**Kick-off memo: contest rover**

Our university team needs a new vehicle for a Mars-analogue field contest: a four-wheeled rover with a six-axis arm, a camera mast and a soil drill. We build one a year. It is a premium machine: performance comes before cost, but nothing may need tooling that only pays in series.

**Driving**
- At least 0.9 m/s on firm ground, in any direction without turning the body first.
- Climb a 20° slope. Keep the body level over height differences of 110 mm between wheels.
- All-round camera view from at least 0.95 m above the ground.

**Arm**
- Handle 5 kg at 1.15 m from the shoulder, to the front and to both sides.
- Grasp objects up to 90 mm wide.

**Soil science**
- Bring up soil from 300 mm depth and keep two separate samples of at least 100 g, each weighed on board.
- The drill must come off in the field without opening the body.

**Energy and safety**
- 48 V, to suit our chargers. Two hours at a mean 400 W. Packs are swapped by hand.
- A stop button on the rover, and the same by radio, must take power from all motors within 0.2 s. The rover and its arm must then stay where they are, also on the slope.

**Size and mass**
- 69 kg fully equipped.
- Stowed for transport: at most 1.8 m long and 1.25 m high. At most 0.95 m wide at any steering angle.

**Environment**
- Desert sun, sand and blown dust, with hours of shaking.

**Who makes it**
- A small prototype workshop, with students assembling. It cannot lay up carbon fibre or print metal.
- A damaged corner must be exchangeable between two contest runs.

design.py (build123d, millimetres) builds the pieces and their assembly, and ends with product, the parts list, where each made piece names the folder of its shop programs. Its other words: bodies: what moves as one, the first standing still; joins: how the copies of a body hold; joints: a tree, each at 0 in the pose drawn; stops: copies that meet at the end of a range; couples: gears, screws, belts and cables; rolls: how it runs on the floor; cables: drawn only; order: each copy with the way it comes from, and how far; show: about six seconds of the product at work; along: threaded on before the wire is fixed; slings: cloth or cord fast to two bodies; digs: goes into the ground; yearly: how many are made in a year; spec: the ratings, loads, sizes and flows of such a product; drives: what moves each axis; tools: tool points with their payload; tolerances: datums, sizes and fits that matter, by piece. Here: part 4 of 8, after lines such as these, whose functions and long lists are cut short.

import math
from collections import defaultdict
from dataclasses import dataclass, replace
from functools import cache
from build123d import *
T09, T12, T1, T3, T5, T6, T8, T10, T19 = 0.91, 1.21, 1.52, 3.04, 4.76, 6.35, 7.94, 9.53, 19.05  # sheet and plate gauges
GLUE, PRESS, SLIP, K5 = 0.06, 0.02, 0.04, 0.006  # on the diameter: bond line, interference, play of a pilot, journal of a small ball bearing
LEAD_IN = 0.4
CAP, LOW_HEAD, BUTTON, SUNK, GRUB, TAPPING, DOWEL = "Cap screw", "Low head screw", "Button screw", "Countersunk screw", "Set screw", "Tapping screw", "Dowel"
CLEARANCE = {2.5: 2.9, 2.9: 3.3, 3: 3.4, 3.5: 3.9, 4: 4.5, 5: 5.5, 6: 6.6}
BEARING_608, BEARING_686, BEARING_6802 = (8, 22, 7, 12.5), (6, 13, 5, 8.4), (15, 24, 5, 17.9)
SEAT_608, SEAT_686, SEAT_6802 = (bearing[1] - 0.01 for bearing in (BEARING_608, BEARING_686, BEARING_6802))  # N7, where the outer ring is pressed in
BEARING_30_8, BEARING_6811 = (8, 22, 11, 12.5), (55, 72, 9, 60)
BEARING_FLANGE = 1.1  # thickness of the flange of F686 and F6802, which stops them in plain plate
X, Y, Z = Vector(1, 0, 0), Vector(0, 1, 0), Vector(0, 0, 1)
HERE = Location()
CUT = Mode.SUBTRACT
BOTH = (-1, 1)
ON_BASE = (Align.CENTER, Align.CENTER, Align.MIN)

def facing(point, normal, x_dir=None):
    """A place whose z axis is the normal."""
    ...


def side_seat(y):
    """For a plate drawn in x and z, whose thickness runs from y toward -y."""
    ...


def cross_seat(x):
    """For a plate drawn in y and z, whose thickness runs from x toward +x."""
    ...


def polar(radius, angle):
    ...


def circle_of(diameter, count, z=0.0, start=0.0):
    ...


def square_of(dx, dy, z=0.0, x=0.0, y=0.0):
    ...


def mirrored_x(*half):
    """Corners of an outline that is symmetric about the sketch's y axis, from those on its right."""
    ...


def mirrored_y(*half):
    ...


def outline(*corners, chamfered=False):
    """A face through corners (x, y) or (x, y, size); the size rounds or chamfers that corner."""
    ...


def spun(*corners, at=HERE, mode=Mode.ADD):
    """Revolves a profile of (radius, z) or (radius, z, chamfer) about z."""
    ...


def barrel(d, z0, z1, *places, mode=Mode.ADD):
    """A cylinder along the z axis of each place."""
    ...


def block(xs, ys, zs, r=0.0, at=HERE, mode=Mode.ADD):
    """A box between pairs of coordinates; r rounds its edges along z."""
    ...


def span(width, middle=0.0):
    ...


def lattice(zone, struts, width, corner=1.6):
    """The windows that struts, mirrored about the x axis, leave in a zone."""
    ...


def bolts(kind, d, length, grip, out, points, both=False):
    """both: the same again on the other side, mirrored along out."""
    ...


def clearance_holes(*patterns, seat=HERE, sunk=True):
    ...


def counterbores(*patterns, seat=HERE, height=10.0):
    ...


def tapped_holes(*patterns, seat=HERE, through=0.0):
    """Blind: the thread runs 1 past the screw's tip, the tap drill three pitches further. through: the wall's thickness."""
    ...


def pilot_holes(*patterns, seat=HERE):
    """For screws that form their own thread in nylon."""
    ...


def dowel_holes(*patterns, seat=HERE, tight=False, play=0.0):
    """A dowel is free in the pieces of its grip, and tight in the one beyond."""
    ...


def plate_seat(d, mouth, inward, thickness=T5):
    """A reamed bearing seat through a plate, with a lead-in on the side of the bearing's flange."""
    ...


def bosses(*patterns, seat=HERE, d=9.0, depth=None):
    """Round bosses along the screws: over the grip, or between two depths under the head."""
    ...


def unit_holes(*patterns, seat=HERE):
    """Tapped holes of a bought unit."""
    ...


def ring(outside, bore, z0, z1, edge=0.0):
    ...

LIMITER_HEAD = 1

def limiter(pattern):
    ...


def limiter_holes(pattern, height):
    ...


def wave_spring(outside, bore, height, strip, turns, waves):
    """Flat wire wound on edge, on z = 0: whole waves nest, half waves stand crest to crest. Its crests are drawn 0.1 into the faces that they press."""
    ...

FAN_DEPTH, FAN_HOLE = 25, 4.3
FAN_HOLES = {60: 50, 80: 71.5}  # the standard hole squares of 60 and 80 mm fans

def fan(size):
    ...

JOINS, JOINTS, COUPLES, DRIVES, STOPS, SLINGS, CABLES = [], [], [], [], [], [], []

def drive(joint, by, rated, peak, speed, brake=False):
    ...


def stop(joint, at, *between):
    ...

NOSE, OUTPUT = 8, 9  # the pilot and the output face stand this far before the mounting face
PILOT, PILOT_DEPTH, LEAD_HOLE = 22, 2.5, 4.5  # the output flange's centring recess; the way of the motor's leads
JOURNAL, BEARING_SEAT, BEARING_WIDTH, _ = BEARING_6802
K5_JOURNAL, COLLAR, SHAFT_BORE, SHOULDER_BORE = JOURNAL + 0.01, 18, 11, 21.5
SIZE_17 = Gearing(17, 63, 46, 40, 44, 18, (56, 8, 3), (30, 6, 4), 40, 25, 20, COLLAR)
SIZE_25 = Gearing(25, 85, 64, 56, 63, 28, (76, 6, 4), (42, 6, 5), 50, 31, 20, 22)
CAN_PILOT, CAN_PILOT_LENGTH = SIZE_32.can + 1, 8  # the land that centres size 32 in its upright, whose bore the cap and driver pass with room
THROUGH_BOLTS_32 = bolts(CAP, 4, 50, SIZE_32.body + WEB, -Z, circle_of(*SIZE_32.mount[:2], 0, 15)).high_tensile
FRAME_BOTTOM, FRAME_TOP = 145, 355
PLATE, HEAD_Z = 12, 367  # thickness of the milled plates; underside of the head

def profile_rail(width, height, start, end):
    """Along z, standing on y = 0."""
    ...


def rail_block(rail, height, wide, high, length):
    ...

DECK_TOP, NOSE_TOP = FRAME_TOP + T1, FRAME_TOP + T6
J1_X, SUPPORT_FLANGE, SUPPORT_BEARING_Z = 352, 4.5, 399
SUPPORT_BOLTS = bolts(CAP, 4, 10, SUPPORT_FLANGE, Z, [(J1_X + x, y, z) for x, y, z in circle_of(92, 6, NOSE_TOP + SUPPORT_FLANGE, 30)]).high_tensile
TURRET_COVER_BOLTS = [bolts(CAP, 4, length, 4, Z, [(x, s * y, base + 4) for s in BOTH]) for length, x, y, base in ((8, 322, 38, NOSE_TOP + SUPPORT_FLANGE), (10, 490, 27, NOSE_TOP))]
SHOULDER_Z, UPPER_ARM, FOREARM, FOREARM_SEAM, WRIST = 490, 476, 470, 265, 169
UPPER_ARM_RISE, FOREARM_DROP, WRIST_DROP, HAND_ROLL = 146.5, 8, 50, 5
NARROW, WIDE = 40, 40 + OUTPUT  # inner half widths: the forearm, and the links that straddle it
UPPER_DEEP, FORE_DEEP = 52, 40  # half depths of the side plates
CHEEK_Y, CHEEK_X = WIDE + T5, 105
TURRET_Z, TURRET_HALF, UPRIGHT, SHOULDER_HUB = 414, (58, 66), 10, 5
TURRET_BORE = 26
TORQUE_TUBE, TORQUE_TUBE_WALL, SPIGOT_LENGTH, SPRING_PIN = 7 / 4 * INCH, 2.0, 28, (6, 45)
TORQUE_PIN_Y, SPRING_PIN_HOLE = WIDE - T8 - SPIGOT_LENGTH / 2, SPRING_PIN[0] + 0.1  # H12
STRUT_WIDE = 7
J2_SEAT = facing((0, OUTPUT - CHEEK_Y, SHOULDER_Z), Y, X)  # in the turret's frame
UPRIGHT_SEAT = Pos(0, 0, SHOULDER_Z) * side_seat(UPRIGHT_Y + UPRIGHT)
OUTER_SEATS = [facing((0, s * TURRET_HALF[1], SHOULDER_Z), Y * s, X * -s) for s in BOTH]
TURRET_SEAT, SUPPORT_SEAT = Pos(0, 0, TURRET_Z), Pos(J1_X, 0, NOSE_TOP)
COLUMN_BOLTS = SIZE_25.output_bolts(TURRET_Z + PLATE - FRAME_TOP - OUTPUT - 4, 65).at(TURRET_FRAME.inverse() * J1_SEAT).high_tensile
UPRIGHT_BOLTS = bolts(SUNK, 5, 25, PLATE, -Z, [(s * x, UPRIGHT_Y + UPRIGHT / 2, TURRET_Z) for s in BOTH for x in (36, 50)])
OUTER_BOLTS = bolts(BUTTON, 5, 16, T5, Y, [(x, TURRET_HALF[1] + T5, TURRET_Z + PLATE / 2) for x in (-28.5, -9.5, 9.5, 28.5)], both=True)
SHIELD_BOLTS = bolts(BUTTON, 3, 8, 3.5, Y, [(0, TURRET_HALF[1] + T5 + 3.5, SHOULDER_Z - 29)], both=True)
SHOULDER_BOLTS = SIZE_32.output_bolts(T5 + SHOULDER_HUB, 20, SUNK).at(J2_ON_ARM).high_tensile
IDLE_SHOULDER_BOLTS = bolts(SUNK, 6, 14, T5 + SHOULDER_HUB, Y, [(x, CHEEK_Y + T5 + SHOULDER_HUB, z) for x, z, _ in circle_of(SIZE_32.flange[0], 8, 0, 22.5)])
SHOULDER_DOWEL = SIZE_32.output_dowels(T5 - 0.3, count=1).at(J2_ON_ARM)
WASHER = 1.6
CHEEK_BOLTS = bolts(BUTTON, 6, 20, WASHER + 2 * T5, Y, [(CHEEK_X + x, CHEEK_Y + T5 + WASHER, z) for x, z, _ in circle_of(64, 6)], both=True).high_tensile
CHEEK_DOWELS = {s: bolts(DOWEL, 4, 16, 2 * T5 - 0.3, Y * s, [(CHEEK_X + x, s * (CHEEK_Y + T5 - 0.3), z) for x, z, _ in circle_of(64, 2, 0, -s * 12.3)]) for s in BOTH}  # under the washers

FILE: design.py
def edge_bolts(half_width, z, xs):
    """Through a top or bottom plate into the edges of both side plates."""
    up = math.copysign(1, z)
    return bolts(BUTTON, 3, 8, T3, Z * up, [(x, s * (half_width + T5 / 2), z + up * T3) for x in xs for s in BOTH])


def skin_seat(z):
    return Pos(0, 0, z if z > 0 else z - T3)


def pitch_seat(x):
    """A pitch joint sits on the forearm's left plate, with its output toward +y."""
    return facing((x, NARROW, 0), -Y, X)


def hub_bolts(seat):
    return bolts(SUNK, 4, 8, 3.2, -Z, circle_of(30, 6, -3.2)).at(seat)


def hub_seat(x):
    return facing((x, -WIDE - T5, 0), Y, X)


def bulkhead_bolts(half_width, x):
    return bolts(BUTTON, 4, 12, T5, Y, [(x + T8 / 2, half_width + T5, z) for z in (-28, 0, 28)], both=True).high_tensile


def fan_bolts(seat):
    return bolts(BUTTON, 3, 30, FAN_DEPTH, Z, square_of(FAN_HOLES[60], FAN_HOLES[60], FAN_DEPTH)).at(seat)


UPPER_INNER_BOLTS, UPPER_OUTER_BOLTS = edge_bolts(WIDE, -UPPER_DEEP, (82, 112, 168, 226)), edge_bolts(WIDE, UPPER_DEEP, (130, 238, 345))
ELBOW_TURN = FOREARM_DROP + UPPER_ARM_RISE
ELBOW_BOLTS = SIZE_25.output_bolts(T5, 12).at(pitch_seat(UPPER_ARM)).high_tensile
ELBOW_DOWELS = SIZE_25.output_dowels(T5).at(pitch_seat(UPPER_ARM))

# forearm
J3_BOLTS, J5_BOLTS = SIZE_25.mount_bolts(T5, 12).at(pitch_seat(0)), SIZE_17.mount_bolts(T5, 10).at(pitch_seat(FOREARM))
J4_X = FOREARM_SEAM - OUTPUT
J4_SEAT, J6_SEAT = facing((J4_X, 0, 0), -X, Y), facing((WRIST - OUTPUT, 0, 0), -X, Y)
J4_BOLTS, J6_BOLTS = (SIZE_17.mount_bolts(T8, 16).at(seat) for seat in (J4_SEAT, J6_SEAT))
ROLL_BOLTS, ROLL_DOWELS = SIZE_17.output_bolts(T8, 16).at(J4_SEAT).high_tensile, SIZE_17.output_dowels(T8 + 2, 16).at(J4_SEAT)
ROOT_BULKHEAD_BOLTS, TIP_BULKHEAD_BOLTS, WRIST_BULKHEAD_BOLTS = bulkhead_bolts(NARROW, J4_X), bulkhead_bolts(NARROW, FOREARM_SEAM), bulkhead_bolts(WIDE, WRIST - OUTPUT)
ROOT_SKIN_BOLTS = [edge_bolts(NARROW, s * FORE_DEEP, (76, 138, 204, 256)) for s in (1, -1)]
TIP_SKIN_BOLTS = [edge_bolts(NARROW, s * FORE_DEEP, (276, 340, 396)) for s in (1, -1)]
ROOT_FAN_SEAT, WRIST_FAN_SEAT = Pos(100, 0, FORE_DEEP + T3), Pos(98, 0, FORE_DEEP + T3)
TIP_FAN_SEAT = facing((312, -NARROW - T5, 0), -Y, X)
GLAND_X, GLAND_D, GLAND_LEAN = 376, 32, 20  # where the wrist's sleeve leaves the forearm
GLAND_SEAT = facing((GLAND_X, -NARROW - T5, 0), -Y, X)
GLAND_BOLTS = bolts(BUTTON, 3, 8, 3, Z, [(*polar(11.5, angle), 3) for angle in (120, 180, 240)]).at(GLAND_SEAT)
STRUT_BOLTS = bolts(BUTTON, 3, 6, 0, -Y, [(204, -NARROW - T5, s * 11) for s in BOTH])
TIP_COVER_BOLTS = bolts(BUTTON, 3, 8, 5, Z, square_of(90, 40, FORE_DEEP + T3 + 5, 376))

# wrist
PITCH_BOLTS, PITCH_DOWELS = SIZE_17.output_bolts(T5, 12).at(pitch_seat(0)).high_tensile, SIZE_17.output_dowels(T5).at(pitch_seat(0))
WRIST_SKIN_BOLTS = [edge_bolts(WIDE, s * FORE_DEEP, (66, 110, 158)) for s in (1, -1)]
WRIST_COVER_BOLTS = bolts(BUTTON, 3, 8, 3, -Y, [(x, -WIDE - T5 - 3, s * 36) for x in (57, 143) for s in BOTH])
CAMERA_X, CAMERA_Z, CAMERA_LEAD_X = 153, 62, 135.5
CAMERA_MOUNT_BOLTS = bolts(BUTTON, 3, 6, 3, Z, [(CAMERA_X, s * 25, FORE_DEEP + T3 + 3) for s in BOTH])
CAMERA_BOLTS = bolts(BUTTON, 4, 10, 3, -Y, [(CAMERA_X - 3, -41, CAMERA_Z - 2)])
# Two knurled knobs on the wrist's left: one clamps the hub's pivot, the other takes a task's extra lamp or camera
HUB_KNOB, SIDE_KNOB = replace(CAMERA_BOLTS, places=(facing((CAMERA_X - 3, 41, CAMERA_Z - 2), Y),)), bolts(BUTTON, 4, 10, 0, Y, [(110, WIDE + T5, 24)])


@cache
def make_turret_column():
    """Piloted in the reducer's flange and in the turret plate; the upper bearing is pressed down onto its shoulder."""
    height, shoulder = (z - FRAME_TOP - OUTPUT for z in (TURRET_Z, SUPPORT_BEARING_Z))
    low, top, journal = (PILOT - SLIP) / 2, (TURRET_BORE - SLIP) / 2, (BEARING_6811[0] + 0.01) / 2
    with BuildPart() as part:
        spun((8, -2, 0.5), (low, -2, LEAD_IN), (low, 0), (29, 0, 1), (29, shoulder), (journal, shoulder), (journal, height, 0.5), (top, height), (top, height + 3, LEAD_IN), (8, height + 3, 0.5))
        clearance_holes(COLUMN_BOLTS, seat=Pos(0, 0, FRAME_TOP + OUTPUT))
    return part.part


# A second bearing, 45 above the reducer's own, shares the arm's 130 N m of overhang; it is bonded where the reducer centres it
@cache
def make_column_support():
    pilot, seat, top = (SIZE_25.nose + SLIP) / 2, (BEARING_6811[1] + GLUE) / 2, SUPPORT_BEARING_Z + BEARING_6811[2] - NOSE_TOP
    with BuildPart() as part:
        spun((pilot, 0, LEAD_IN), (53, 0, 0.3), (53, SUPPORT_FLANGE, 0.5), (seat + 2.5, SUPPORT_FLANGE), (seat + 2.5, top, 0.5), (seat, top, 0.5), (seat, SUPPORT_FLANGE), (pilot, SUPPORT_FLANGE))
        clearance_holes(SUPPORT_BOLTS, seat=SUPPORT_SEAT)
        tapped_holes(TURRET_COVER_BOLTS[0], seat=SUPPORT_SEAT, through=SUPPORT_FLANGE)
    return part.part


@cache
def make_turret_plate():
    with BuildPart() as part:
        block(span(2 * TURRET_HALF[0]), span(2 * TURRET_HALF[1]), (0, PLATE), r=10)
        barrel(TURRET_BORE, 0, PLATE, mode=CUT)
        for s in BOTH:
            block(span(92), span(16, s * 39), (4, PLATE), r=6, mode=CUT)
        counterbores(COLUMN_BOLTS, seat=TURRET_SEAT)
        clearance_holes(COLUMN_BOLTS, UPRIGHT_BOLTS, seat=TURRET_SEAT)
        tapped_holes(OUTER_BOLTS, seat=TURRET_SEAT)
    return part.part


@cache
def make_shoulder_upright():
    foot, r = TURRET_Z + PLATE - SHOULDER_Z, TURRET_HALF[0]
    with BuildPart() as part:
        extrude(outline(*mirrored_x((26, foot + 8, 6), (26, foot), (r, foot), (r, r, r))), UPRIGHT)
        barrel(CAN_PILOT + SLIP, 0, UPRIGHT, mode=CUT)
        tapped_holes(THROUGH_BOLTS_32.at(J2_SEAT), seat=UPRIGHT_SEAT, through=UPRIGHT)
        tapped_holes(UPRIGHT_BOLTS, seat=UPRIGHT_SEAT)
    return part.part


@cache
def make_outer_upright():
    with BuildPart() as part:
        extrude(outline(*mirrored_x((37, TURRET_Z - SHOULDER_Z, 2), (35, 24, 30))), T5)
        plate_seat(SEAT_6802, (0, 0, 0), Z)
        clearance_holes(OUTER_BOLTS, seat=OUTER_SEATS[0])
        tapped_holes(SHIELD_BOLTS, seat=OUTER_SEATS[0], through=T5)
    return part.part


@cache
def make_upright_shield():
    with BuildPart() as part:
        extrude(outline(*mirrored_x((0, -32, 2), (13, -21, 3), (13, 7, 3))), 3.5)
        barrel(CLEARANCE[3], 0, 3.5, mode=CUT)
    return part.part


@cache
def make_shoulder_cheek():
    with BuildPart() as part:
        extrude(outline(*mirrored_y((-41, 40, 39.5), (CHEEK_X + 44, 44.5, 43))), T5)
        barrel(32, 0, T5, (CHEEK_X, 0), mode=CUT)
        barrel(PILOT, 0, T5, mode=CUT)
        clearance_holes(CHEEK_BOLTS, SHOULDER_BOLTS, seat=side_seat(-CHEEK_Y))
        dowel_holes(CHEEK_DOWELS[-1], SHOULDER_DOWEL, seat=side_seat(-CHEEK_Y))
    return part.part


def shoulder_hub_seat(side):
    return facing((0, side * (CHEEK_Y + T5), 0), Y * side, X)


SHOULDER_STUB = TURRET_HALF[1] - BEARING_FLANGE - CHEEK_Y - T5


@cache
def make_shoulder_hub():
    """Its spigot centres the cheek, and on the driven side goes on into the reducer's flange."""
    r, end, spigot = K5_JOURNAL / 2, SHOULDER_STUB + BEARING_WIDTH, (PILOT - PRESS) / 2
    with BuildPart() as part:
        spun((4, -T5 - 2, 0.3), (spigot, -T5 - 2, LEAD_IN), (spigot, 0), (38, 0, 0.3), (38, SHOULDER_HUB, 0.5), (COLLAR / 2, SHOULDER_HUB), (COLLAR / 2, SHOULDER_STUB), (r, SHOULDER_STUB), (r, end, LEAD_IN), (4, end, 0.3))
        clearance_holes(IDLE_SHOULDER_BOLTS, seat=shoulder_hub_seat(1))
    return part.part


@cache
def make_pivot_plug():
    with BuildPart() as part:
        spun((0, -6), (4.25, -6, 0.8), (4.25, 0), (8, 0), (8, 0.5), (11, 0.5), (11, 2, 0.8), (0, 2))
    return part.part


@cache
def make_cheek_washer():
    return ring(18, 6.4, 0, WASHER, 0.3)


def backing_disc_seat(side):
    """z runs inward from the side plate."""
    return facing((CHEEK_X, side * WIDE, 0), -Y * side, X)


@cache
def make_cheek_backing_disc():
    """Its spigot is bonded and pinned in the torque tube."""
    spigot, bore, end = (TORQUE_TUBE - 2 * TORQUE_TUBE_WALL - 0.2) / 2, 17, T8 + SPIGOT_LENGTH
    with BuildPart() as part:
        spun((4, 0, 0.5), (39, 0, 0.3), (39, T8, 0.3), (spigot, T8), (spigot, end, 1), (bore, end), (bore, 3), (4, 3))
        tapped_holes(CHEEK_BOLTS, seat=backing_disc_seat(1), through=T8)
        dowel_holes(CHEEK_DOWELS[1], seat=backing_disc_seat(1), tight=True)
        barrel(SPRING_PIN_HOLE, *span(TORQUE_TUBE), facing((0, 0, WIDE - TORQUE_PIN_Y), Y), mode=CUT)
    return part.part


@cache
def make_torque_tube():
    """It is bonded while shoulder and elbow stand in their bearings; the pins' holes are then drilled through tube and spigots together."""
    with BuildPart() as part:
        add(ring(TORQUE_TUBE, TORQUE_TUBE - 2 * TORQUE_TUBE_WALL, *span(2 * (WIDE - T8) - 1)))
        barrel(SPRING_PIN_HOLE, *span(TORQUE_TUBE + 2), *(facing((0, 0, s * TORQUE_PIN_Y), Y) for s in BOTH), mode=CUT)
    return part.part


@cache
def make_spring_pin():
    d, length = SPRING_PIN
    with BuildPart() as part:
        add(ring(SPRING_PIN_HOLE + 0.04, d - 2.4, *span(length), 0.4))
        block((0, d), span(0.8), span(length), mode=CUT)
    return part.part


def upper_arm_side():
    struts = [((138, 8), (168, 47)), ((168, 47), (264, -47)), ((262, 47), (305, 3)), ((305, 3), (347, 47)), ((347, 47), (386, 4)), ((386, 4), (460, 24))]
    with BuildSketch(mode=Mode.PRIVATE) as side:
        add(outline(*mirrored_y((64, UPPER_DEEP, 2), (UPPER_ARM + 16, UPPER_DEEP, 12), (UPPER_ARM + 42, 24, 40))))
        add(lattice(outline(*mirrored_y((146, 41), (400, 41), (444, 34))), struts, 9), mode=CUT)
        with Locations((CHEEK_X, 0)):
            Circle(16, mode=CUT)
    extrude(side.sketch, T5)


def idle_hub_holes(x, seat):
    barrel(COLLAR + 0.3, 0, T5, (x, 0), mode=CUT)
    tapped_holes(hub_bolts(hub_seat(x)), seat=seat, through=T5)


@cache
def make_upper_arm_left_side():
    seat = side_seat(WIDE + T5)
    with BuildPart() as part:
        upper_arm_side()
        barrel(12, 0, T5, (UPPER_ARM, 0), mode=CUT)
        clearance_holes(CHEEK_BOLTS, ELBOW_BOLTS, seat=seat)
        dowel_holes(CHEEK_DOWELS[1], ELBOW_DOWELS, seat=seat)
        tapped_holes(UPPER_INNER_BOLTS, UPPER_OUTER_BOLTS, seat=seat)
    return part.part


@cache
def make_upper_arm_right_side():
    seat = side_seat(-WIDE)
    with BuildPart() as part:
        upper_arm_side()
        idle_hub_holes(UPPER_ARM, seat)
        clearance_holes(CHEEK_BOLTS, seat=seat)
        dowel_holes(CHEEK_DOWELS[-1], seat=seat)
        tapped_holes(UPPER_INNER_BOLTS, UPPER_OUTER_BOLTS, seat=seat)
    return part.part


def skin(start, end, half_width, bays=()):
    """A link's top or bottom plate; each bay (from, to) is opened to a cross."""
    inside = half_width - 5
    with BuildSketch(mode=Mode.PRIVATE) as plate:
        add(outline(*mirrored_y((start, half_width + T5 + 0.6, 2), (end, half_width + T5 + 0.6, 2))))
        for a, b in bays:
            add(lattice(outline(*mirrored_y((a, inside), (b, inside))), [((a, inside), (b, -inside))], STRUT_WIDE), mode=CUT)
    extrude(plate.sketch, T3)


def fan_opening(seat, plate):
    barrel(56, -10, 10, plate.inverse() * seat, mode=CUT)
    tapped_holes(fan_bolts(seat), seat=plate, through=T5)


@cache
def make_upper_arm_inner_skin():
    with BuildPart() as part:
        skin(74, 236, WIDE, [(128, 226)])
        barrel(16, 0, T3, *square_of(24, 44, x=100), mode=CUT)
        clearance_holes(UPPER_INNER_BOLTS, seat=skin_seat(-UPPER_DEEP))
    return part.part


@cache
def make_upper_arm_outer_skin():
    with BuildPart() as part:
        skin(123, 352, WIDE)
        clearance_holes(UPPER_OUTER_BOLTS, seat=skin_seat(UPPER_DEEP))
    return part.part


@cache
def make_idle_hub():
    """Screwed to the outside of a straddling link; its stub carries the bearing in the link between."""
    shoulder, r = OUTPUT - BEARING_FLANGE, K5_JOURNAL / 2
    with BuildPart() as part:
        spun((5, -3.2, 1), (24, -3.2, 0.5), (24, 0, 0.3), (COLLAR / 2, 0), (COLLAR / 2, shoulder, 0.3), (r, shoulder), (r, shoulder + BEARING_WIDTH, LEAD_IN), (5, shoulder + BEARING_WIDTH, LEAD_IN))
        clearance_holes(hub_bolts(HERE))
    return part.part


def forearm_root_side():
    struts = [((46, 0), (76, 36)), ((76, 36), (138, -36)), ((138, 36), (204, -36)), ((204, 36), (204, -36)), ((204, 34), (254, -2))]
    with BuildSketch(mode=Mode.PRIVATE) as side:
        Circle(46)
        add(outline(*mirrored_y((0, FORE_DEEP), (J4_X + T8, FORE_DEEP))))
        add(lattice(outline(*mirrored_y((50, 32), (249, 32))), struts, STRUT_WIDE), mode=CUT)
    extrude(side.sketch, T5)


@cache
def make_forearm_root_left_side():
    seat = side_seat(NARROW + T5)
    with BuildPart() as part:
        forearm_root_side()
        barrel(SIZE_25.nose + 0.3, 0, T5, mode=CUT)
        clearance_holes(J3_BOLTS, ROOT_BULKHEAD_BOLTS, seat=seat)
        tapped_holes(*ROOT_SKIN_BOLTS, seat=seat)
    return part.part


@cache
def make_forearm_root_right_side():
    seat = side_seat(-NARROW)
    with BuildPart() as part:
        forearm_root_side()
        plate_seat(SEAT_6802, (0, 0, T5), -Z)
        clearance_holes(ROOT_BULKHEAD_BOLTS, seat=seat)
        tapped_holes(STRUT_BOLTS, seat=seat, through=T5)
        tapped_holes(*ROOT_SKIN_BOLTS, seat=seat)
    return part.part


@cache
def make_forearm_root_top():
    with BuildPart() as part:
        skin(62, J4_X + T8, NARROW)
        fan_opening(ROOT_FAN_SEAT, skin_seat(FORE_DEEP))
        clearance_holes(ROOT_SKIN_BOLTS[0], seat=skin_seat(FORE_DEEP))
    return part.part


@cache
def make_forearm_root_bottom():
    with BuildPart() as part:
        skin(62, J4_X + T8, NARROW, [(72, 156), (164, 248)])
        clearance_holes(ROOT_SKIN_BOLTS[1], seat=skin_seat(-FORE_DEEP))
    return part.part


def roll_bulkhead(half_width, x, mount, edges):
    with BuildPart() as part:
        block(span(2 * half_width), span(2 * FORE_DEEP), (0, T8))
        barrel(SIZE_17.nose + 0.3, 0, T8, mode=CUT)
        clearance_holes(mount, seat=cross_seat(x))
        tapped_holes(edges, seat=cross_seat(x))
    return part.part


@cache
def make_forearm_root_bulkhead():
    return roll_bulkhead(NARROW, J4_X, J4_BOLTS, ROOT_BULKHEAD_BOLTS)


@cache
def make_wrist_bulkhead():
    return roll_bulkhead(WIDE, WRIST - OUTPUT, J6_BOLTS, WRIST_BULKHEAD_BOLTS)


@cache
def make_forearm_tip_bulkhead():
    with BuildPart() as part:
        block(span(2 * NARROW), span(2 * FORE_DEEP), (0, T8))
        barrel(BUSH_HOLE, 0, T8, mode=CUT)
        for s in BOTH:
            block(span(40), span(11, s * 27), (0, T8), r=4, mode=CUT)
        clearance_holes(ROLL_BOLTS, seat=cross_seat(FOREARM_SEAM))
        dowel_holes(ROLL_DOWELS, seat=cross_seat(FOREARM_SEAM))
        tapped_holes(TIP_BULKHEAD_BOLTS, seat=cross_seat(FOREARM_SEAM))
    return part.part


def forearm_tip_side(start, struts):
    with BuildSketch(mode=Mode.PRIVATE) as side:
        add(outline(*mirrored_y((FOREARM_SEAM, FORE_DEEP), (FOREARM + FORE_DEEP, FORE_DEEP, FORE_DEEP))))
        add(lattice(outline(*mirrored_y((start, 32), (434, 32))), [*struts, ((396, 36), (440, -2))], STRUT_WIDE), mode=CUT)
    extrude(side.sketch, T5)


@cache
def make_forearm_tip_left_side():
    seat = side_seat(NARROW + T5)
    with BuildPart() as part:
        forearm_tip_side(283, [((282, 36), (340, -36)), ((340, 36), (396, -36))])
        barrel(SIZE_17.nose + 0.3, 0, T5, (FOREARM, 0), mode=CUT)
        clearance_holes(J5_BOLTS, TIP_BULKHEAD_BOLTS, seat=seat)
        tapped_holes(*TIP_SKIN_BOLTS, seat=seat)
    return part.part


@cache
def make_forearm_tip_right_side():
    seat = side_seat(-NARROW)
    with BuildPart() as part:
        forearm_tip_side(352, [((346, 0), (396, 36))])
        block((350, GLAND_X), span(16), (0, T5))
        barrel(GLAND_D, 0, T5, (GLAND_X, 0))
        barrel(15, 0, T5, (GLAND_X, 0), mode=CUT)
        tapped_holes(GLAND_BOLTS, seat=seat, through=T5)
        plate_seat(SEAT_6802, (FOREARM, 0, T5), -Z)
        fan_opening(TIP_FAN_SEAT, seat)
        clearance_holes(TIP_BULKHEAD_BOLTS, seat=seat)
        tapped_holes(*TIP_SKIN_BOLTS, seat=seat)
    return part.part


@cache
def make_sleeve_gland():
    """Its collar leans toward the wrist and grips the sleeve."""
    with BuildPart() as part:
        barrel(GLAND_D - 2, 0, 3)
        barrel(15, -3, 10, Rot(0, GLAND_LEAN, 0))
        barrel(GLAND_D, -8, 0, mode=CUT)
        barrel(11.2, -6, 12, Rot(0, GLAND_LEAN, 0), mode=CUT)
        clearance_holes(GLAND_BOLTS, seat=GLAND_SEAT)
    return part.part


@cache
def make_forearm_tip_skin():
    with BuildPart() as part:
        skin(FOREARM_SEAM, 432, NARROW, [(275, 324), (338, 414)])
        clearance_holes(TIP_SKIN_BOLTS[0], seat=skin_seat(FORE_DEEP))
        tapped_holes(TIP_COVER_BOLTS, seat=skin_seat(FORE_DEEP), through=T3)
    return part.part


@cache
def make_forearm_cover():
    with BuildPart() as part:
        block((320, 432), span(72), (0, 5), r=6)
        chamfer(part.edges().group_by(Axis.Z)[-1], 2.5)
        block((338, 414), span(62), (0, 3), r=3, mode=CUT)
        clearance_holes(TIP_COVER_BOLTS, seat=Pos(0, 0, FORE_DEEP + T3))
    return part.part


BUSH_HOLE = 12


@cache
def make_cable_bush():
    r = BUSH_HOLE / 2
    with BuildPart() as part:
        spun((r - 1.8, -3.5), (r + 0.25, -3.5, 0.6), (r + 0.25, 0), (r + 1, 0), (r + 1, 1.2, 0.4), (r - 1.8, 1.2, 0.4))
    return part.part


def strut_tie(strut, cable):
    """A lashing: its eye holds a moving cable along z, and its loop lies round the lattice strut that begins at x = TIE_REACH."""
    with BuildPart() as part:
        barrel(cable + 2.4, *span(4))
        block((cable / 2, TIE_REACH + strut + 1.2), span(4), span(T5 + 2.4))
        block((TIE_REACH, TIE_REACH + strut), span(6), span(T5), mode=CUT)
        barrel(cable, *span(8), mode=CUT)
    return part.part


def tie_seat(start, end, share, strut, y):
    """Beside a strut of the side plate whose middle lies at y; the eye is on the right of the way from start to end."""
    a, b = (Vector(x, y, z) for x, z in (start, end))
    toward = (b - a).normalized().cross(Y)
    return facing(a + (b - a) * share - toward * (TIE_REACH + strut / 2), Y, toward)


TIE_REACH = 7.5
UPPER_TIE = tie_seat((347, 47), (386, 4), 0.5, 9, WIDE + T5 / 2)
ROOT_TIE = tie_seat((204, 36), (204, -36), 0.5, STRUT_WIDE, NARROW + T5 / 2)
LATTICE_TIES = [tie_seat(*strut, 9, -WIDE - T5 / 2) for strut in (((347, 47), (386, 4), 0.7), ((262, 47), (305, 3), 0.65), ((168, 47), (264, -47), 0.26))]


@cache
def make_lattice_tie():
    with BuildPart() as part:
        block((TIE_REACH - 1.2, TIE_REACH + 10.2), span(3), span(T5 + 2.4))
        block(span(4, TIE_REACH + 4.5), span(4), (T5 / 2, T5 / 2 + 4))
        block((TIE_REACH, TIE_REACH + 9), span(6), span(T5), mode=CUT)
    return part.part


@cache
def make_upper_arm_tie():
    return strut_tie(9, 8)


@cache
def make_forearm_tie():
    return strut_tie(STRUT_WIDE, 11)


@cache
def make_arm_fan():
    return fan(60)


def wrist_side():
    struts = [((24, 0), (66, 36)), ((66, 36), (110, -36)), ((110, 36), (154, -36))]
    with BuildSketch(mode=Mode.PRIVATE) as side:
        add(outline(*mirrored_y((-34, 26, 26), (6, FORE_DEEP, 80), (WRIST - OUTPUT + T8, FORE_DEEP))))
        add(lattice(outline(*mirrored_y((28, 31), (152, 31))), struts, STRUT_WIDE), mode=CUT)
    extrude(side.sketch, T5)


@cache
def make_wrist_left_side():
    seat = side_seat(WIDE + T5)
    with BuildPart() as part:
        wrist_side()
        barrel(17, -T5, 0, *SIDE_KNOB.seen_from(seat))
        barrel(12, 0, T5, mode=CUT)
        tapped_holes(SIDE_KNOB, seat=seat, through=T5)
        clearance_holes(PITCH_BOLTS, WRIST_BULKHEAD_BOLTS, seat=seat)
        dowel_holes(PITCH_DOWELS, seat=seat)
        tapped_holes(*WRIST_SKIN_BOLTS, seat=seat)
    return part.part


@cache
def make_wrist_right_side():
    seat = side_seat(-WIDE)
    with BuildPart() as part:
        wrist_side()
        idle_hub_holes(0, seat)
        clearance_holes(WRIST_BULKHEAD_BOLTS, seat=seat)
        tapped_holes(*WRIST_SKIN_BOLTS, seat=seat)
        tapped_holes(WRIST_COVER_BOLTS, seat=seat, through=T5)
    return part.part


@cache
def make_wrist_top():
    seat = skin_seat(FORE_DEEP)
    with BuildPart() as part:
        skin(60, WRIST - OUTPUT + T8, WIDE)
        fan_opening(WRIST_FAN_SEAT, seat)
        barrel(BUSH_HOLE, 0, T3, (CAMERA_LEAD_X, 0), mode=CUT)
        clearance_holes(WRIST_SKIN_BOLTS[0], seat=seat)
        tapped_holes(CAMERA_MOUNT_BOLTS, seat=seat, through=T3)
    return part.part


@cache
def make_wrist_bottom():
    with BuildPart() as part:
        skin(60, WRIST - OUTPUT + T8, WIDE, [(70, 152)])
        clearance_holes(WRIST_SKIN_BOLTS[1], seat=skin_seat(-FORE_DEEP))
    return part.part


WRIST_COVER_SEAT = side_seat(-WIDE - T5)


@cache
def make_wrist_cover():
    with BuildPart() as part:
        block((46, 159), span(80), (0, 3), r=2)
        block((46, 159), span(64), (0, 16), r=2)
        block((48, 157), span(60), (0, 14), r=1, mode=CUT)
        block((45, 50), span(15), (0, 14), mode=CUT)  # the sleeve comes in here
        clearance_holes(WRIST_COVER_BOLTS, seat=WRIST_COVER_SEAT)
    return part.part


@cache
def make_camera_mount():
    base = FORE_DEEP + T3
    with BuildPart() as part:
        block((143, 167), span(82), (base, base + 3))
        for y in (-38, 41):
            extrude(side_seat(y) * outline((132, base), (167, base), (167, 76, 2), (150, 74, 8), (132, 56, 4)), 3)
        clearance_holes(CAMERA_MOUNT_BOLTS, CAMERA_BOLTS, HUB_KNOB)
    return part.part


@cache
def make_camera_hub():
    """In a ribbed case. It joins the hand's two cameras to the one lead that runs down the arm."""
    with BuildPart() as part:
        block(span(26, CAMERA_X), span(26, CAMERA_Z), (0, 76), r=5, at=side_seat(38))
        for y in range(-24, 25, 6):
            block((CAMERA_X + 9, CAMERA_X + 14), span(3, y), span(28, CAMERA_Z), mode=CUT)
            block(span(28, CAMERA_X), span(3, y), (CAMERA_Z + 9, CAMERA_Z + 14), mode=CUT)
        unit_holes(CAMERA_BOLTS, HUB_KNOB)
    return part.part


@cache
def make_wrist_knob():
    with BuildPart() as part:
        spun((0, -HUB_KNOB.length), (HUB_KNOB.d / 2, -HUB_KNOB.length, 0.4), (HUB_KNOB.d / 2, 0), (8, 0), (8, 4), (12, 4, 0.5), (12, 19), (13, 19), (13, 21, 0.5), (9, 21), (8, 19), (0, 19))
        with PolarLocations(12, 24), Locations((0, 0, 4)):
            Box(1.4, 1.4, 15, align=ON_BASE, mode=CUT)
    return part.part


# ---------------------------------------------------------------- gripper, in the wrist's frame turned by its roll

JAW_END = 87  # where the sliders meet the flanges of the screw's bearings
GRIP_BACK, GRIP_FRONT, GRIP_HALF, GRIP_DEEP = WRIST + 8, 243, JAW_END + BEARING_FLANGE, 42
SCREW_X, GRIP_MOTOR_X, SCREW_Z, GRIP_LEAD = 226, 202, 13, 2
GEAR_MODULE, GEAR_TEETH, GEAR_WIDE, GEAR_HUB, GEAR_HUB_D, GEAR_BORE, BACKLASH = 1, 24, 6, 7, 14, 6, 0.1
# The driven end's bearing locates the screw. The idle journal slides in its bearing, behind a wave spring that takes up the nylon's tolerance and its 0.3 per 20 K
JAW_SPRING = (9, 6.2, 3.3, 0.3, 8, 2.5)  # outside, bore, fitted height, strip, turns, waves
GEAR_Y = GRIP_HALF + T5 + 1
JAW_RAIL_X, JAW_RAIL_Z = GRIP_FRONT + T5, -14  # MGN12 rail with MGN12H blocks: 13 high, M3 on 20 x 20
SLIDER_X, SLIDER_WIDE, SLIDER_PAD = JAW_RAIL_X + 13, 28, 13
JAW_SHUT, JAW_OPEN = 23, 22  # the sliders' middles when shut; how far each jaw stands open
JAW_STROKE = JAW_END - SLIDER_WIDE / 2 - JAW_SHUT
JAW_Y = JAW_SHUT + JAW_OPEN
SCOOP_START, SCOOP_TIP, SCOOP_DEEP = 300, 380, 62
PAD, PAD_WIDE, PAD_END = 2, 10, SCOOP_TIP - 8  # rubber on the scoops' rims
END_PLATE_SEATS, IDLE_COVER_SEAT = [side_seat(-GRIP_HALF), side_seat(GRIP_HALF + T5)], side_seat(-GRIP_HALF - T5)
RAIL_PLATE_SEAT = cross_seat(GRIP_FRONT)
JAW_RAIL_SEAT = Location(Plane(origin=(JAW_RAIL_X, 0, JAW_RAIL_Z), x_dir=Z, z_dir=Y))
LAMPS = [(s * 46, t * (GRIP_DEEP + 10)) for s in BOTH for t in BOTH]
LAMP_X, GRIP_CAMERA_SEAT = 252, Pos(252, 0, 64) * Rot(0, 108, 0)

# The stereo camera rolls with the hand and looks down between the jaws; it lies between the upper lamps
STEREO_SEAT, STEREO_SIZE, STEREO_BASE, CAMERA_DUCT_X = Pos(247, 0, 46) * Rot(0, 100, 0), (18, 62, 16), 44, 223
STEREO_BOLTS = bolts(BUTTON, 3, 8, 3, -Z, [(-2, s * 20, -STEREO_SIZE[2] - 3) for s in BOTH])
TOOL_BOLTS = SIZE_17.output_bolts(GRIP_BACK - WRIST + 4 + LIMITER_HEAD, 20).at(J6_SEAT).high_tensile
TOOL_DOWELS = SIZE_17.output_dowels(10, 16).at(J6_SEAT)
END_PLATE_BOLTS = bolts(TAPPING, 2.9, 13, T5, Y, [(x, GRIP_HALF + T5, z) for x, z in ((186, -31), (186, 31), (236, -36), (238, 36))], both=True)
RAIL_PLATE_BOLTS = bolts(BUTTON, 3, 10, T5, X, [(JAW_RAIL_X, s * (GRIP_HALF + T5 / 2), z) for s in BOTH for z in (-31, -2)])
JAW_RAIL_HOLES, JAW_RAIL_BOLTS = (bolts(CAP, 3, 8, 4, X, [(JAW_RAIL_X + 4, y, JAW_RAIL_Z) for y in range(-75, 76, pitch)]) for pitch in (25, 75))
SLIDER_BOLTS = bolts(CAP, 3, 16, SLIDER_PAD, X, [(SLIDER_X + SLIDER_PAD, dy, JAW_RAIL_Z + dz) for dy, dz, _ in square_of(20, 20)])
FORK_OUTER, FORK_INNER, NUT_POCKET = 23, -22, 4  # the jaw's fork straddles its slider
JAW_BOLTS = {s: bolts(CAP, 4, 45, FORK_OUTER - FORK_INNER - NUT_POCKET, Y * s, [(SLIDER_X + 7, s * FORK_OUTER, z) for z in (-12, 10)]) for s in BOTH}
GRIP_MOTOR_BOLTS = bolts(SUNK, 3, 10, T5, Y, [(GRIP_MOTOR_X, GRIP_HALF + T5, SCREW_Z + s * 8.5) for s in BOTH])
IDLE_COVER_BOLTS = bolts(CAP, 3, 8, 3.5, -Y, [(231, -GRIP_HALF - T5 - 3.5, z) for z in (-12, 27)])
GEAR_COVER_BOLTS = bolts(CAP, 3, 20, 16, Y, [(x, GRIP_HALF + T5 + 16, -12) for x in (194, 230)])
GEAR_SCREW = bolts(GRUB, 3, 4, 0, X, [(7, 0, GEAR_WIDE + GEAR_HUB / 2)])
GEAR_SEATS = [facing((x, GEAR_Y, SCREW_Z), Y, Z) * Rot(0, 0, turn) for x, turn in ((SCREW_X, 0), (GRIP_MOTOR_X, 180 / GEAR_TEETH))]


def grip_section(inset=0.0):
    back, deep, cut = GRIP_BACK + inset * 1.6, GRIP_DEEP - inset, 9 - inset / 2
    return outline(*mirrored_y((back, deep, cut), (GRIP_FRONT, deep)), chamfered=True)


@cache
def make_gripper_housing():
    high, wide, deep = STEREO_SIZE
    with BuildPart() as part:
        extrude(side_seat(GRIP_HALF) * grip_section(), 2 * GRIP_HALF)
        barrel(46, 0, GRIP_BACK - WRIST + 1, facing((WRIST, 0, 0), X))
        for y, z in LAMPS:
            spun((0, -50), (5, -47), (9.5, -36), (11.5, -20), (11.5, -8), (9, 0), (6 + GLUE, 0), (6 + GLUE, -12), (0, -12), at=facing((LAMP_X, y, z), X))
        extrude(side_seat(15) * outline((188, 40), (GRIP_FRONT, 40), (248, 51), (255, 72), (236, 82, 3), (222, 70, 6), (192, 62, 4)), 30)
        barrel(6, 0, 32, Pos(200, -30, GRIP_DEEP - 1))
        spun((0, 0), (7.5, 0, 1), (7.5, 14, 1), (0, 14), at=Pos(200, -30, 70))
        extrude(side_seat(GRIP_HALF) * grip_section(2.5), 2 * GRIP_HALF, mode=CUT)
        block((GRIP_FRONT - 2.5, GRIP_FRONT), span(2 * GRIP_HALF), (25, GRIP_DEEP))
        block(span(high + 4.4), span(wide + 8), (-deep - 3, -1), r=4, at=STEREO_SEAT)
        bosses(END_PLATE_BOLTS, d=9, depth=(T5, T5 + 12))
        pilot_holes(END_PLATE_BOLTS)
        barrel(14 + GLUE, -14, 12, GRIP_CAMERA_SEAT, mode=CUT)
        barrel(11, 0, 14, facing((WRIST, 0, 0), X), mode=CUT)
        barrel(7, 30, 64, (CAMERA_DUCT_X, 0), mode=CUT)
        barrel(5, -29, -13, GRIP_CAMERA_SEAT * Pos(0, 0, -14) * Rot(0, -42, 0) * Pos(0, 0, 14), mode=CUT)
        block(span(high + 0.4), span(wide + 0.4), (-deep, 12), r=3.2, at=STEREO_SEAT, mode=CUT)
        barrel(5, -deep - 9, -deep, STEREO_SEAT, mode=CUT)
        clearance_holes(STEREO_BOLTS.at(STEREO_SEAT))
        for y, z in LAMPS:
            barrel(4, *sorted((0.6 * z, z)), (LAMP_X - 13, y), mode=CUT)
        limiter_holes(TOOL_BOLTS, 2)
        dowel_holes(TOOL_DOWELS, play=0.28)
    return part.part


@cache
def make_limiter_m4():
    return limiter(TOOL_BOLTS)


@cache
def make_gripper_lamp():
    with BuildPart() as part:
        spun((0, -12), (6, -12), (6, 2, 1.5), (0, 2))
    return part.part


GRIP_DRIVER_TOP = 11 - GRIP_DEEP


@cache
def make_gripper_driver():
    with BuildPart() as part:
        block((190, 224), span(48), (2.5 - GRIP_DEEP, GRIP_DRIVER_TOP), r=2)
    return part.part


@cache
def make_gripper_camera():
    with BuildPart() as part:
        spun((0, -14), (7, -14), (7, 10, 0.5), (5, 10), (4, 8), (0, 8))
    return part.part

@cache
def make_stereo_camera():
    high, wide, deep = STEREO_SIZE
    with BuildPart() as part:
        block(span(high), span(wide), (-deep, 0), r=3)
        barrel(11, -1.5, 0, *((0, s * STEREO_BASE / 2) for s in BOTH), mode=CUT)
        unit_holes(STEREO_BOLTS)
    return part.part


def gripper_end(seat, inner_face, outward):
    extrude(grip_section(), T5)
    plate_seat(SEAT_686, (SCREW_X, SCREW_Z, inner_face), outward)
    clearance_holes(END_PLATE_BOLTS, seat=seat)
    tapped_holes(RAIL_PLATE_BOLTS, seat=seat)


@cache
def make_gripper_idle_end():
    with BuildPart() as part:
        gripper_end(END_PLATE_SEATS[0], 0, Z)
        tapped_holes(IDLE_COVER_BOLTS, seat=END_PLATE_SEATS[0], through=T5)
    return part.part


@cache
def make_idle_end_cover():
    """A ridged shell over the idle bearing and the end plate's screws, with a seam across it."""
    def roof(inset, x0, x1):
        half = GRIP_DEEP - inset
        return extrude(cross_seat(x0) * outline(*mirrored_x((half, 0), (half, 5 - inset), (6, 11 - inset))), x1 - x0, dir=X, mode=Mode.PRIVATE)

    with BuildPart() as part:
        add(roof(0, GRIP_BACK, GRIP_FRONT))
        extrude(grip_section(), 12, mode=Mode.INTERSECT)
        with BuildPart(mode=CUT):
            add(roof(1.6, GRIP_BACK, GRIP_FRONT - 1.6))
            extrude(grip_section(1.6), 12, mode=Mode.INTERSECT)
        with BuildPart(mode=CUT):
            block(span(1, 203), span(2 * GRIP_DEEP), (0, 12))
            add(roof(0.5, GRIP_BACK, GRIP_FRONT), mode=CUT)
        barrel(9.5, -IDLE_COVER_BOLTS.grip, 12, *IDLE_COVER_BOLTS.seen_from(IDLE_COVER_SEAT))
        add(roof(0, GRIP_BACK, GRIP_FRONT), mode=Mode.INTERSECT)
        counterbores(IDLE_COVER_BOLTS, seat=IDLE_COVER_SEAT)
        clearance_holes(IDLE_COVER_BOLTS, seat=IDLE_COVER_SEAT)
    return part.part


@cache
def make_gripper_drive_end():
    with BuildPart() as part:
        gripper_end(END_PLATE_SEATS[1], T5, -Z)
        barrel(7, 0, T5, (GRIP_MOTOR_X, SCREW_Z), mode=CUT)
        clearance_holes(GRIP_MOTOR_BOLTS, seat=END_PLATE_SEATS[1])
        tapped_holes(GEAR_COVER_BOLTS, seat=END_PLATE_SEATS[1], through=T5)
    return part.part


@cache
def make_jaw_rail_plate():
    with BuildPart() as part:
        block(span(2 * (GRIP_HALF + T5 + 1)), (3 - GRIP_DEEP, 3), (0, T5), r=2)
        clearance_holes(RAIL_PLATE_BOLTS, seat=RAIL_PLATE_SEAT)
        tapped_holes(JAW_RAIL_BOLTS, seat=RAIL_PLATE_SEAT, through=T5)
    return part.part


@cache
def make_jaw_rail():
    with BuildPart() as part:
        add(profile_rail(12, 8, *span(185)))
        counterbores(JAW_RAIL_HOLES, seat=JAW_RAIL_SEAT)
        clearance_holes(JAW_RAIL_HOLES, seat=JAW_RAIL_SEAT)
    return part.part


@cache
def make_jaw_block():
    with BuildPart() as part:
        add(rail_block(12, 8, 27, 13, 45.4))
        unit_holes(SLIDER_BOLTS, seat=JAW_RAIL_SEAT)
    return part.part


SLIDER_SEAT = side_seat(SLIDER_WIDE / 2)


@cache
def make_jaw_slider():
    front = SLIDER_X + SLIDER_PAD
    with BuildPart() as part:
        extrude(outline((SLIDER_X, -30, 1), (front, -30, 2), (front, 22, 3), (SCREW_X - 9, 22, 3), (SCREW_X - 9, 4.4, 3), (SLIDER_X, 4.4, 4.8)), SLIDER_WIDE)
        barrel(12, 0, SLIDER_WIDE, (SCREW_X, SCREW_Z), mode=CUT)
        clearance_holes(SLIDER_BOLTS, seat=SLIDER_SEAT)
        clearance_holes(JAW_BOLTS[1], seat=SLIDER_SEAT)
    return part.part


@cache
def make_jaw_screw():
    end, top, r = JAW_END, GEAR_Y + GEAR_WIDE + GEAR_HUB, (BEARING_686[0] + K5) / 2
    free = (BEARING_686[0] - 0.02) / 2
    with BuildPart() as part:
        spun((0, -end - 5.5), (free, -end - 5.5, 0.3), (free, JAW_SPRING[2] - end), (4, JAW_SPRING[2] - end, 0.3), (4, end, 0.3), (r, end), (r, end + 5), (GEAR_BORE / 2, end + 5.5), (GEAR_BORE / 2, top, 0.3), (0, top))
    return part.part


@cache
def make_jaw_screw_spring():
    return wave_spring(*JAW_SPRING)


@cache
def make_jaw_nut():
    return ring(12.05, 8.08, -10, 10, 0.4)


@cache
def make_gripper_motor():
    with BuildPart() as part:
        spun((0, -66), (11, -66), (11, -56), (12.5, -56), (12.5, 0, 0.4), (3.48, 0), (3.48, 2.5), (3.04, 2.5), (3.04, -8), (4.5, -8), (4.5, -12.1), (0, -12.1))
        unit_holes(GRIP_MOTOR_BOLTS, seat=GRIP_MOTOR_SEAT)
    return part.part


GRIP_MOTOR_SEAT = facing((GRIP_MOTOR_X, GRIP_HALF, SCREW_Z), Y, Z)


@cache
def make_gripper_motor_shaft():
    tip = GEAR_Y - GRIP_HALF + GEAR_WIDE + GEAR_HUB
    with BuildPart() as part:
        spun((0, -12), (4.4, -12), (4.4, -8.1), (3, -8.1), (3, tip, 0.3), (0, tip))
    return part.part


def gear_outline(module, teeth):
    """Involute teeth of 20 degrees; one tooth points along x."""
    pitch = module * teeth / 2
    base, tip, root = pitch * math.cos(math.radians(20)), pitch + module, pitch - 1.25 * module

    def half_angle(r):
        pressure = math.acos(min(base / r, 1))
        return math.degrees((math.pi * module / 2 - BACKLASH) / (2 * pitch) + math.tan(math.radians(20)) - math.radians(20) - math.tan(pressure) + pressure)

    flank = [(r, half_angle(r)) for r in (base, (base + pitch) / 2, pitch, (pitch + tip) / 2, tip)]
    flank = [(root, flank[0][1] + 1.2), (root + 0.25 * module, flank[0][1] + 0.2), *flank]
    return outline(*(polar(r, 360 * k / teeth + s * a) for k in range(teeth) for s in BOTH for r, a in flank[::-s]))


@cache
def make_gripper_gear():
    with BuildPart() as part:
        extrude(gear_outline(GEAR_MODULE, GEAR_TEETH), GEAR_WIDE)
        barrel(GEAR_HUB_D, GEAR_WIDE, GEAR_WIDE + GEAR_HUB)
        barrel(GEAR_BORE, 0, GEAR_WIDE + GEAR_HUB, mode=CUT)
        tapped_holes(GEAR_SCREW, through=5)
    return part.part


@cache
def make_gear_cover():
    seat = side_seat(GRIP_HALF + T5 + 18)
    with BuildPart() as part:
        block((185.5, GRIP_FRONT), (-19, 29), (0, 18), r=5)
        block((187.5, GRIP_FRONT - 2), (-5, 27), (2, 18), r=4, mode=CUT)
        barrel(7, 14.5, 18, (186, 31), mode=CUT)
        counterbores(GEAR_COVER_BOLTS, seat=seat)
        clearance_holes(GEAR_COVER_BOLTS, seat=seat)
    return part.part


def scoop_jaw():
    """The left jaw about its slider's middle: a fork, a solid neck, and a scoop whose pad meets the other's at y = -JAW_SHUT, just before its bevelled lip."""
    lip, front, floor = 0.2 - JAW_SHUT, SLIDER_X + SLIDER_PAD, SCOOP_START + 8
    outer = [(SCOOP_START, lip), (SCOOP_START, 15), (322, FORK_OUTER), (340, FORK_OUTER), (357, 13), (372, -4), (SCOOP_TIP, lip)]
    inner = [(floor, lip), (floor, 12), (322.5, 19), (339, 19), (354.5, 10), (369, -6), (SCOOP_TIP - 1.5, lip)]
    neck = mirrored_y((SLIDER_X, 19, 3), (front + 3, 19, 8), (284, 11, 10), (293, 11, 6), (SCOOP_START + 1, 20))
    with BuildPart() as part:
        extrude(Pos(0, 0, -SCOOP_DEEP / 2) * outline(*outer), SCOOP_DEEP)
        extrude(side_seat(FORK_OUTER) * outline(*neck), FORK_OUTER - FORK_INNER)
        extrude(Pos(0, 0, -SCOOP_DEEP / 2) * outline((284, FORK_OUTER), *outer[1:3]), SCOOP_DEEP, mode=CUT)
        block((SLIDER_X, front), span(SLIDER_WIDE + 0.3), span(SCOOP_DEEP), mode=CUT)
        block((front, front + 4), span(SLIDER_WIDE + 0.3), (-SCOOP_DEEP / 2, 1), mode=CUT)  # the heads of the slider's screws
        extrude(Pos(0, 0, 3 - SCOOP_DEEP / 2) * outline(*inner), SCOOP_DEEP - 6, mode=CUT)
        for s in BOTH:
            block((SCOOP_START, PAD_END), (lip, lip + 5), span(PAD_WIDE, s * (SCOOP_DEEP - PAD_WIDE) / 2))
        block((SCOOP_START, PAD_END), (lip, PAD - JAW_SHUT), span(SCOOP_DEEP), mode=CUT)
        clearance_holes(JAW_BOLTS[1])
        with BuildSketch(*map(Plane, JAW_BOLTS[1].beyond())):
            RegularPolygon(3.65, 6, major_radius=False)
        extrude(amount=NUT_POCKET, mode=CUT)
    return part.part


@cache
def make_jaw_pad():
    outer, inner = SCOOP_DEEP / 2, SCOOP_DEEP / 2 - PAD_WIDE
    with BuildPart() as part:
        extrude(outline(*mirrored_y((SCOOP_START, outer, 1), (PAD_END - 0.3, outer, 1), (PAD_END - 0.3, inner, 1), (SCOOP_START + 8, inner, 1))), PAD)
    return part.part


@cache
def make_left_jaw():
    return scoop_jaw()


@cache
def make_right_jaw():
    with BuildPart() as part:
        add(mirror(scoop_jaw(), Plane.XZ, mode=Mode.PRIVATE))
    return part.part


def fit_gripper(b, flange):
    b.dowel("hand", TOOL_DOWELS, flange)
    shell = b.side_bench("housing")
    housing = shell.put("Gripper housing", "hand")
    shell.limiters("hand", TOOL_BOLTS, housing)
    shell.put("Stereo camera", "hand", STEREO_SEAT, Plane(STEREO_SEAT).z_dir, 40)
    shell.screw("hand", STEREO_BOLTS.at(STEREO_SEAT))
    b.take(shell, X)
    b.screw("hand", TOOL_BOLTS)
    b.put("Gripper driver", "hand", way=X, travel=80, glue=housing)
    b.put_all("Gripper lamp", "hand", [facing((LAMP_X, y, z), X) for y, z in LAMPS], X, 30, glue=housing)
    b.put("Gripper camera", "hand", GRIP_CAMERA_SEAT, Plane(GRIP_CAMERA_SEAT).z_dir, 40, glue=housing)
    jaws, places = ("right jaw", "left jaw"), [Pos(0, s * JAW_Y, 0) for s in BOTH]
    on_screw = facing((SCREW_X, 0, SCREW_Z), Y, Z)

    core = b.side_bench("jaw drive")
    screw, *nuts = core.put_unit([("Jaw screw", "jaw screw", on_screw), *(("Jaw nut", jaw, place * on_screw) for jaw, place in zip(jaws, places))])
    sliders = [core.put("Jaw slider", jaw, place * SLIDER_SEAT, Y * s, press=nut) for jaw, place, s, nut in zip(jaws, places, BOTH, nuts)]
    guide = core.side_bench("rail")
    guide.put("Jaw rail plate", "hand", RAIL_PLATE_SEAT)
    guide.put_unit([("Jaw rail", "hand", JAW_RAIL_SEAT), *(("Jaw block", jaw, place * JAW_RAIL_SEAT) for jaw, place in zip(jaws, places))], X)
    guide.screw("hand", JAW_RAIL_BOLTS)
    core.take(guide, -Z)
    for jaw, place in zip(jaws, places):
        core.screw(jaw, SLIDER_BOLTS.at(place))
    b.take(core, X)
    b.put("Jaw screw spring", "jaw screw", facing((SCREW_X, -JAW_END, SCREW_Z), Y), -Y, 20)

    ends = []
    for s, name, seat in zip(BOTH, ("Gripper idle end", "Gripper drive end"), END_PLATE_SEATS):
        end = b.side_bench(name)
        plate = end.put(name, "hand", seat)
        inner, outer = end.bearing(686, "jaw screw", "hand", facing((SCREW_X, s * JAW_END, SCREW_Z), Y * s), -Y * s)
        ends.append(outer)
        JOINS.append([outer, plate, "press"])
        if s > 0:
            JOINS.append([inner, screw, "press"])
            motor = end.put_unit([("Gripper motor", "hand", GRIP_MOTOR_SEAT), ("Gripper motor shaft", "jaw motor", GRIP_MOTOR_SEAT)], -Y)
            end.screw("hand", GRIP_MOTOR_BOLTS)
        b.take(end, Y * s)
    b.screw("hand", END_PLATE_BOLTS, RAIL_PLATE_BOLTS)
    gears = []
    for body, seat in zip(("jaw screw", "jaw motor"), GEAR_SEATS):
        gears.append(b.put("Gripper gear", body, seat, Y, 40))
        b.screw(body, GEAR_SCREW.at(seat))
    b.put("Gear cover", "hand", side_seat(GRIP_HALF + T5 + 18), Y, 40)
    b.put("Idle end cover", "hand", IDLE_COVER_SEAT, -Y, 40)
    b.screw("hand", GEAR_COVER_BOLTS, IDLE_COVER_BOLTS)
    pads = []
    for jaw, place, s in zip(jaws, places, BOTH):
        scoop = b.side_bench(jaw, place)
        shell = scoop.put(jaw.capitalize(), jaw)
        pads.append(scoop.put("Jaw pad", jaw, side_seat(s * (PAD / 2 - JAW_SHUT) + PAD / 2), -Y * s, 20, glue=shell))
        scoop.nuts("Nut M4", jaw, JAW_BOLTS[s].beyond())
        b.take(scoop, X)
        b.screw(jaw, JAW_BOLTS[s].at(place))

    travel = (-JAW_OPEN, JAW_STROKE - JAW_OPEN)
    b.joint("grip", "slide", "hand", "left jaw", (JAW_RAIL_X + 4, JAW_Y, JAW_RAIL_Z), Y, travel)
    b.joint("right jaw", "slide", "hand", "right jaw", (JAW_RAIL_X + 4, -JAW_Y, JAW_RAIL_Z), -Y, travel)
    b.joint("jaw screw", "hinge", "hand", "jaw screw", (SCREW_X, GRIP_HALF, SCREW_Z), Y)
    b.joint("jaw motor", "hinge", "hand", "jaw motor", (GRIP_MOTOR_X, GRIP_HALF, SCREW_Z), Y)
    COUPLES.append({"follows": "jaw screw", "drive": "grip", "ratio": -360 / GRIP_LEAD, "between": [screw, nuts[1]], "unit": True})
    COUPLES.append({"follows": "right jaw", "drive": "jaw screw", "ratio": -GRIP_LEAD / 360, "between": [nuts[0], screw], "unit": True})
    COUPLES.append({"follows": "jaw motor", "drive": "jaw screw", "ratio": -1, "between": gears[::-1]})
    for joint, slider, end in zip(("right jaw", "grip"), sliders, ends):
        stop(joint, travel[0], *pads)
        stop(joint, travel[1], slider, end)
    drive("grip", motor, 280, 500, 20)  # both jaws together: 140 N each, which is 22 N m at the tips on a block that bears 36
    return housing


def fit_idle_hub(b, body, x, inner):
    hub = b.put("Idle hub", body, hub_seat(x), -Y, 40)
    b.screw(body, hub_bolts(hub_seat(x)))
    JOINS.append([inner, hub, "press"])


def idle_bearing(b, plate, outer_body, inner_body, x):
    inner, outer = b.bearing("F6802", inner_body, outer_body, facing((x, -NARROW - T5 - BEARING_FLANGE, 0), Y), -Y)
    JOINS.append([outer, plate, "press"])
    return inner


def fit_fan(b, body, seat):
    b.put("Arm fan", body, seat, Plane(seat).z_dir, 40)
    b.screw(body, fan_bolts(seat))
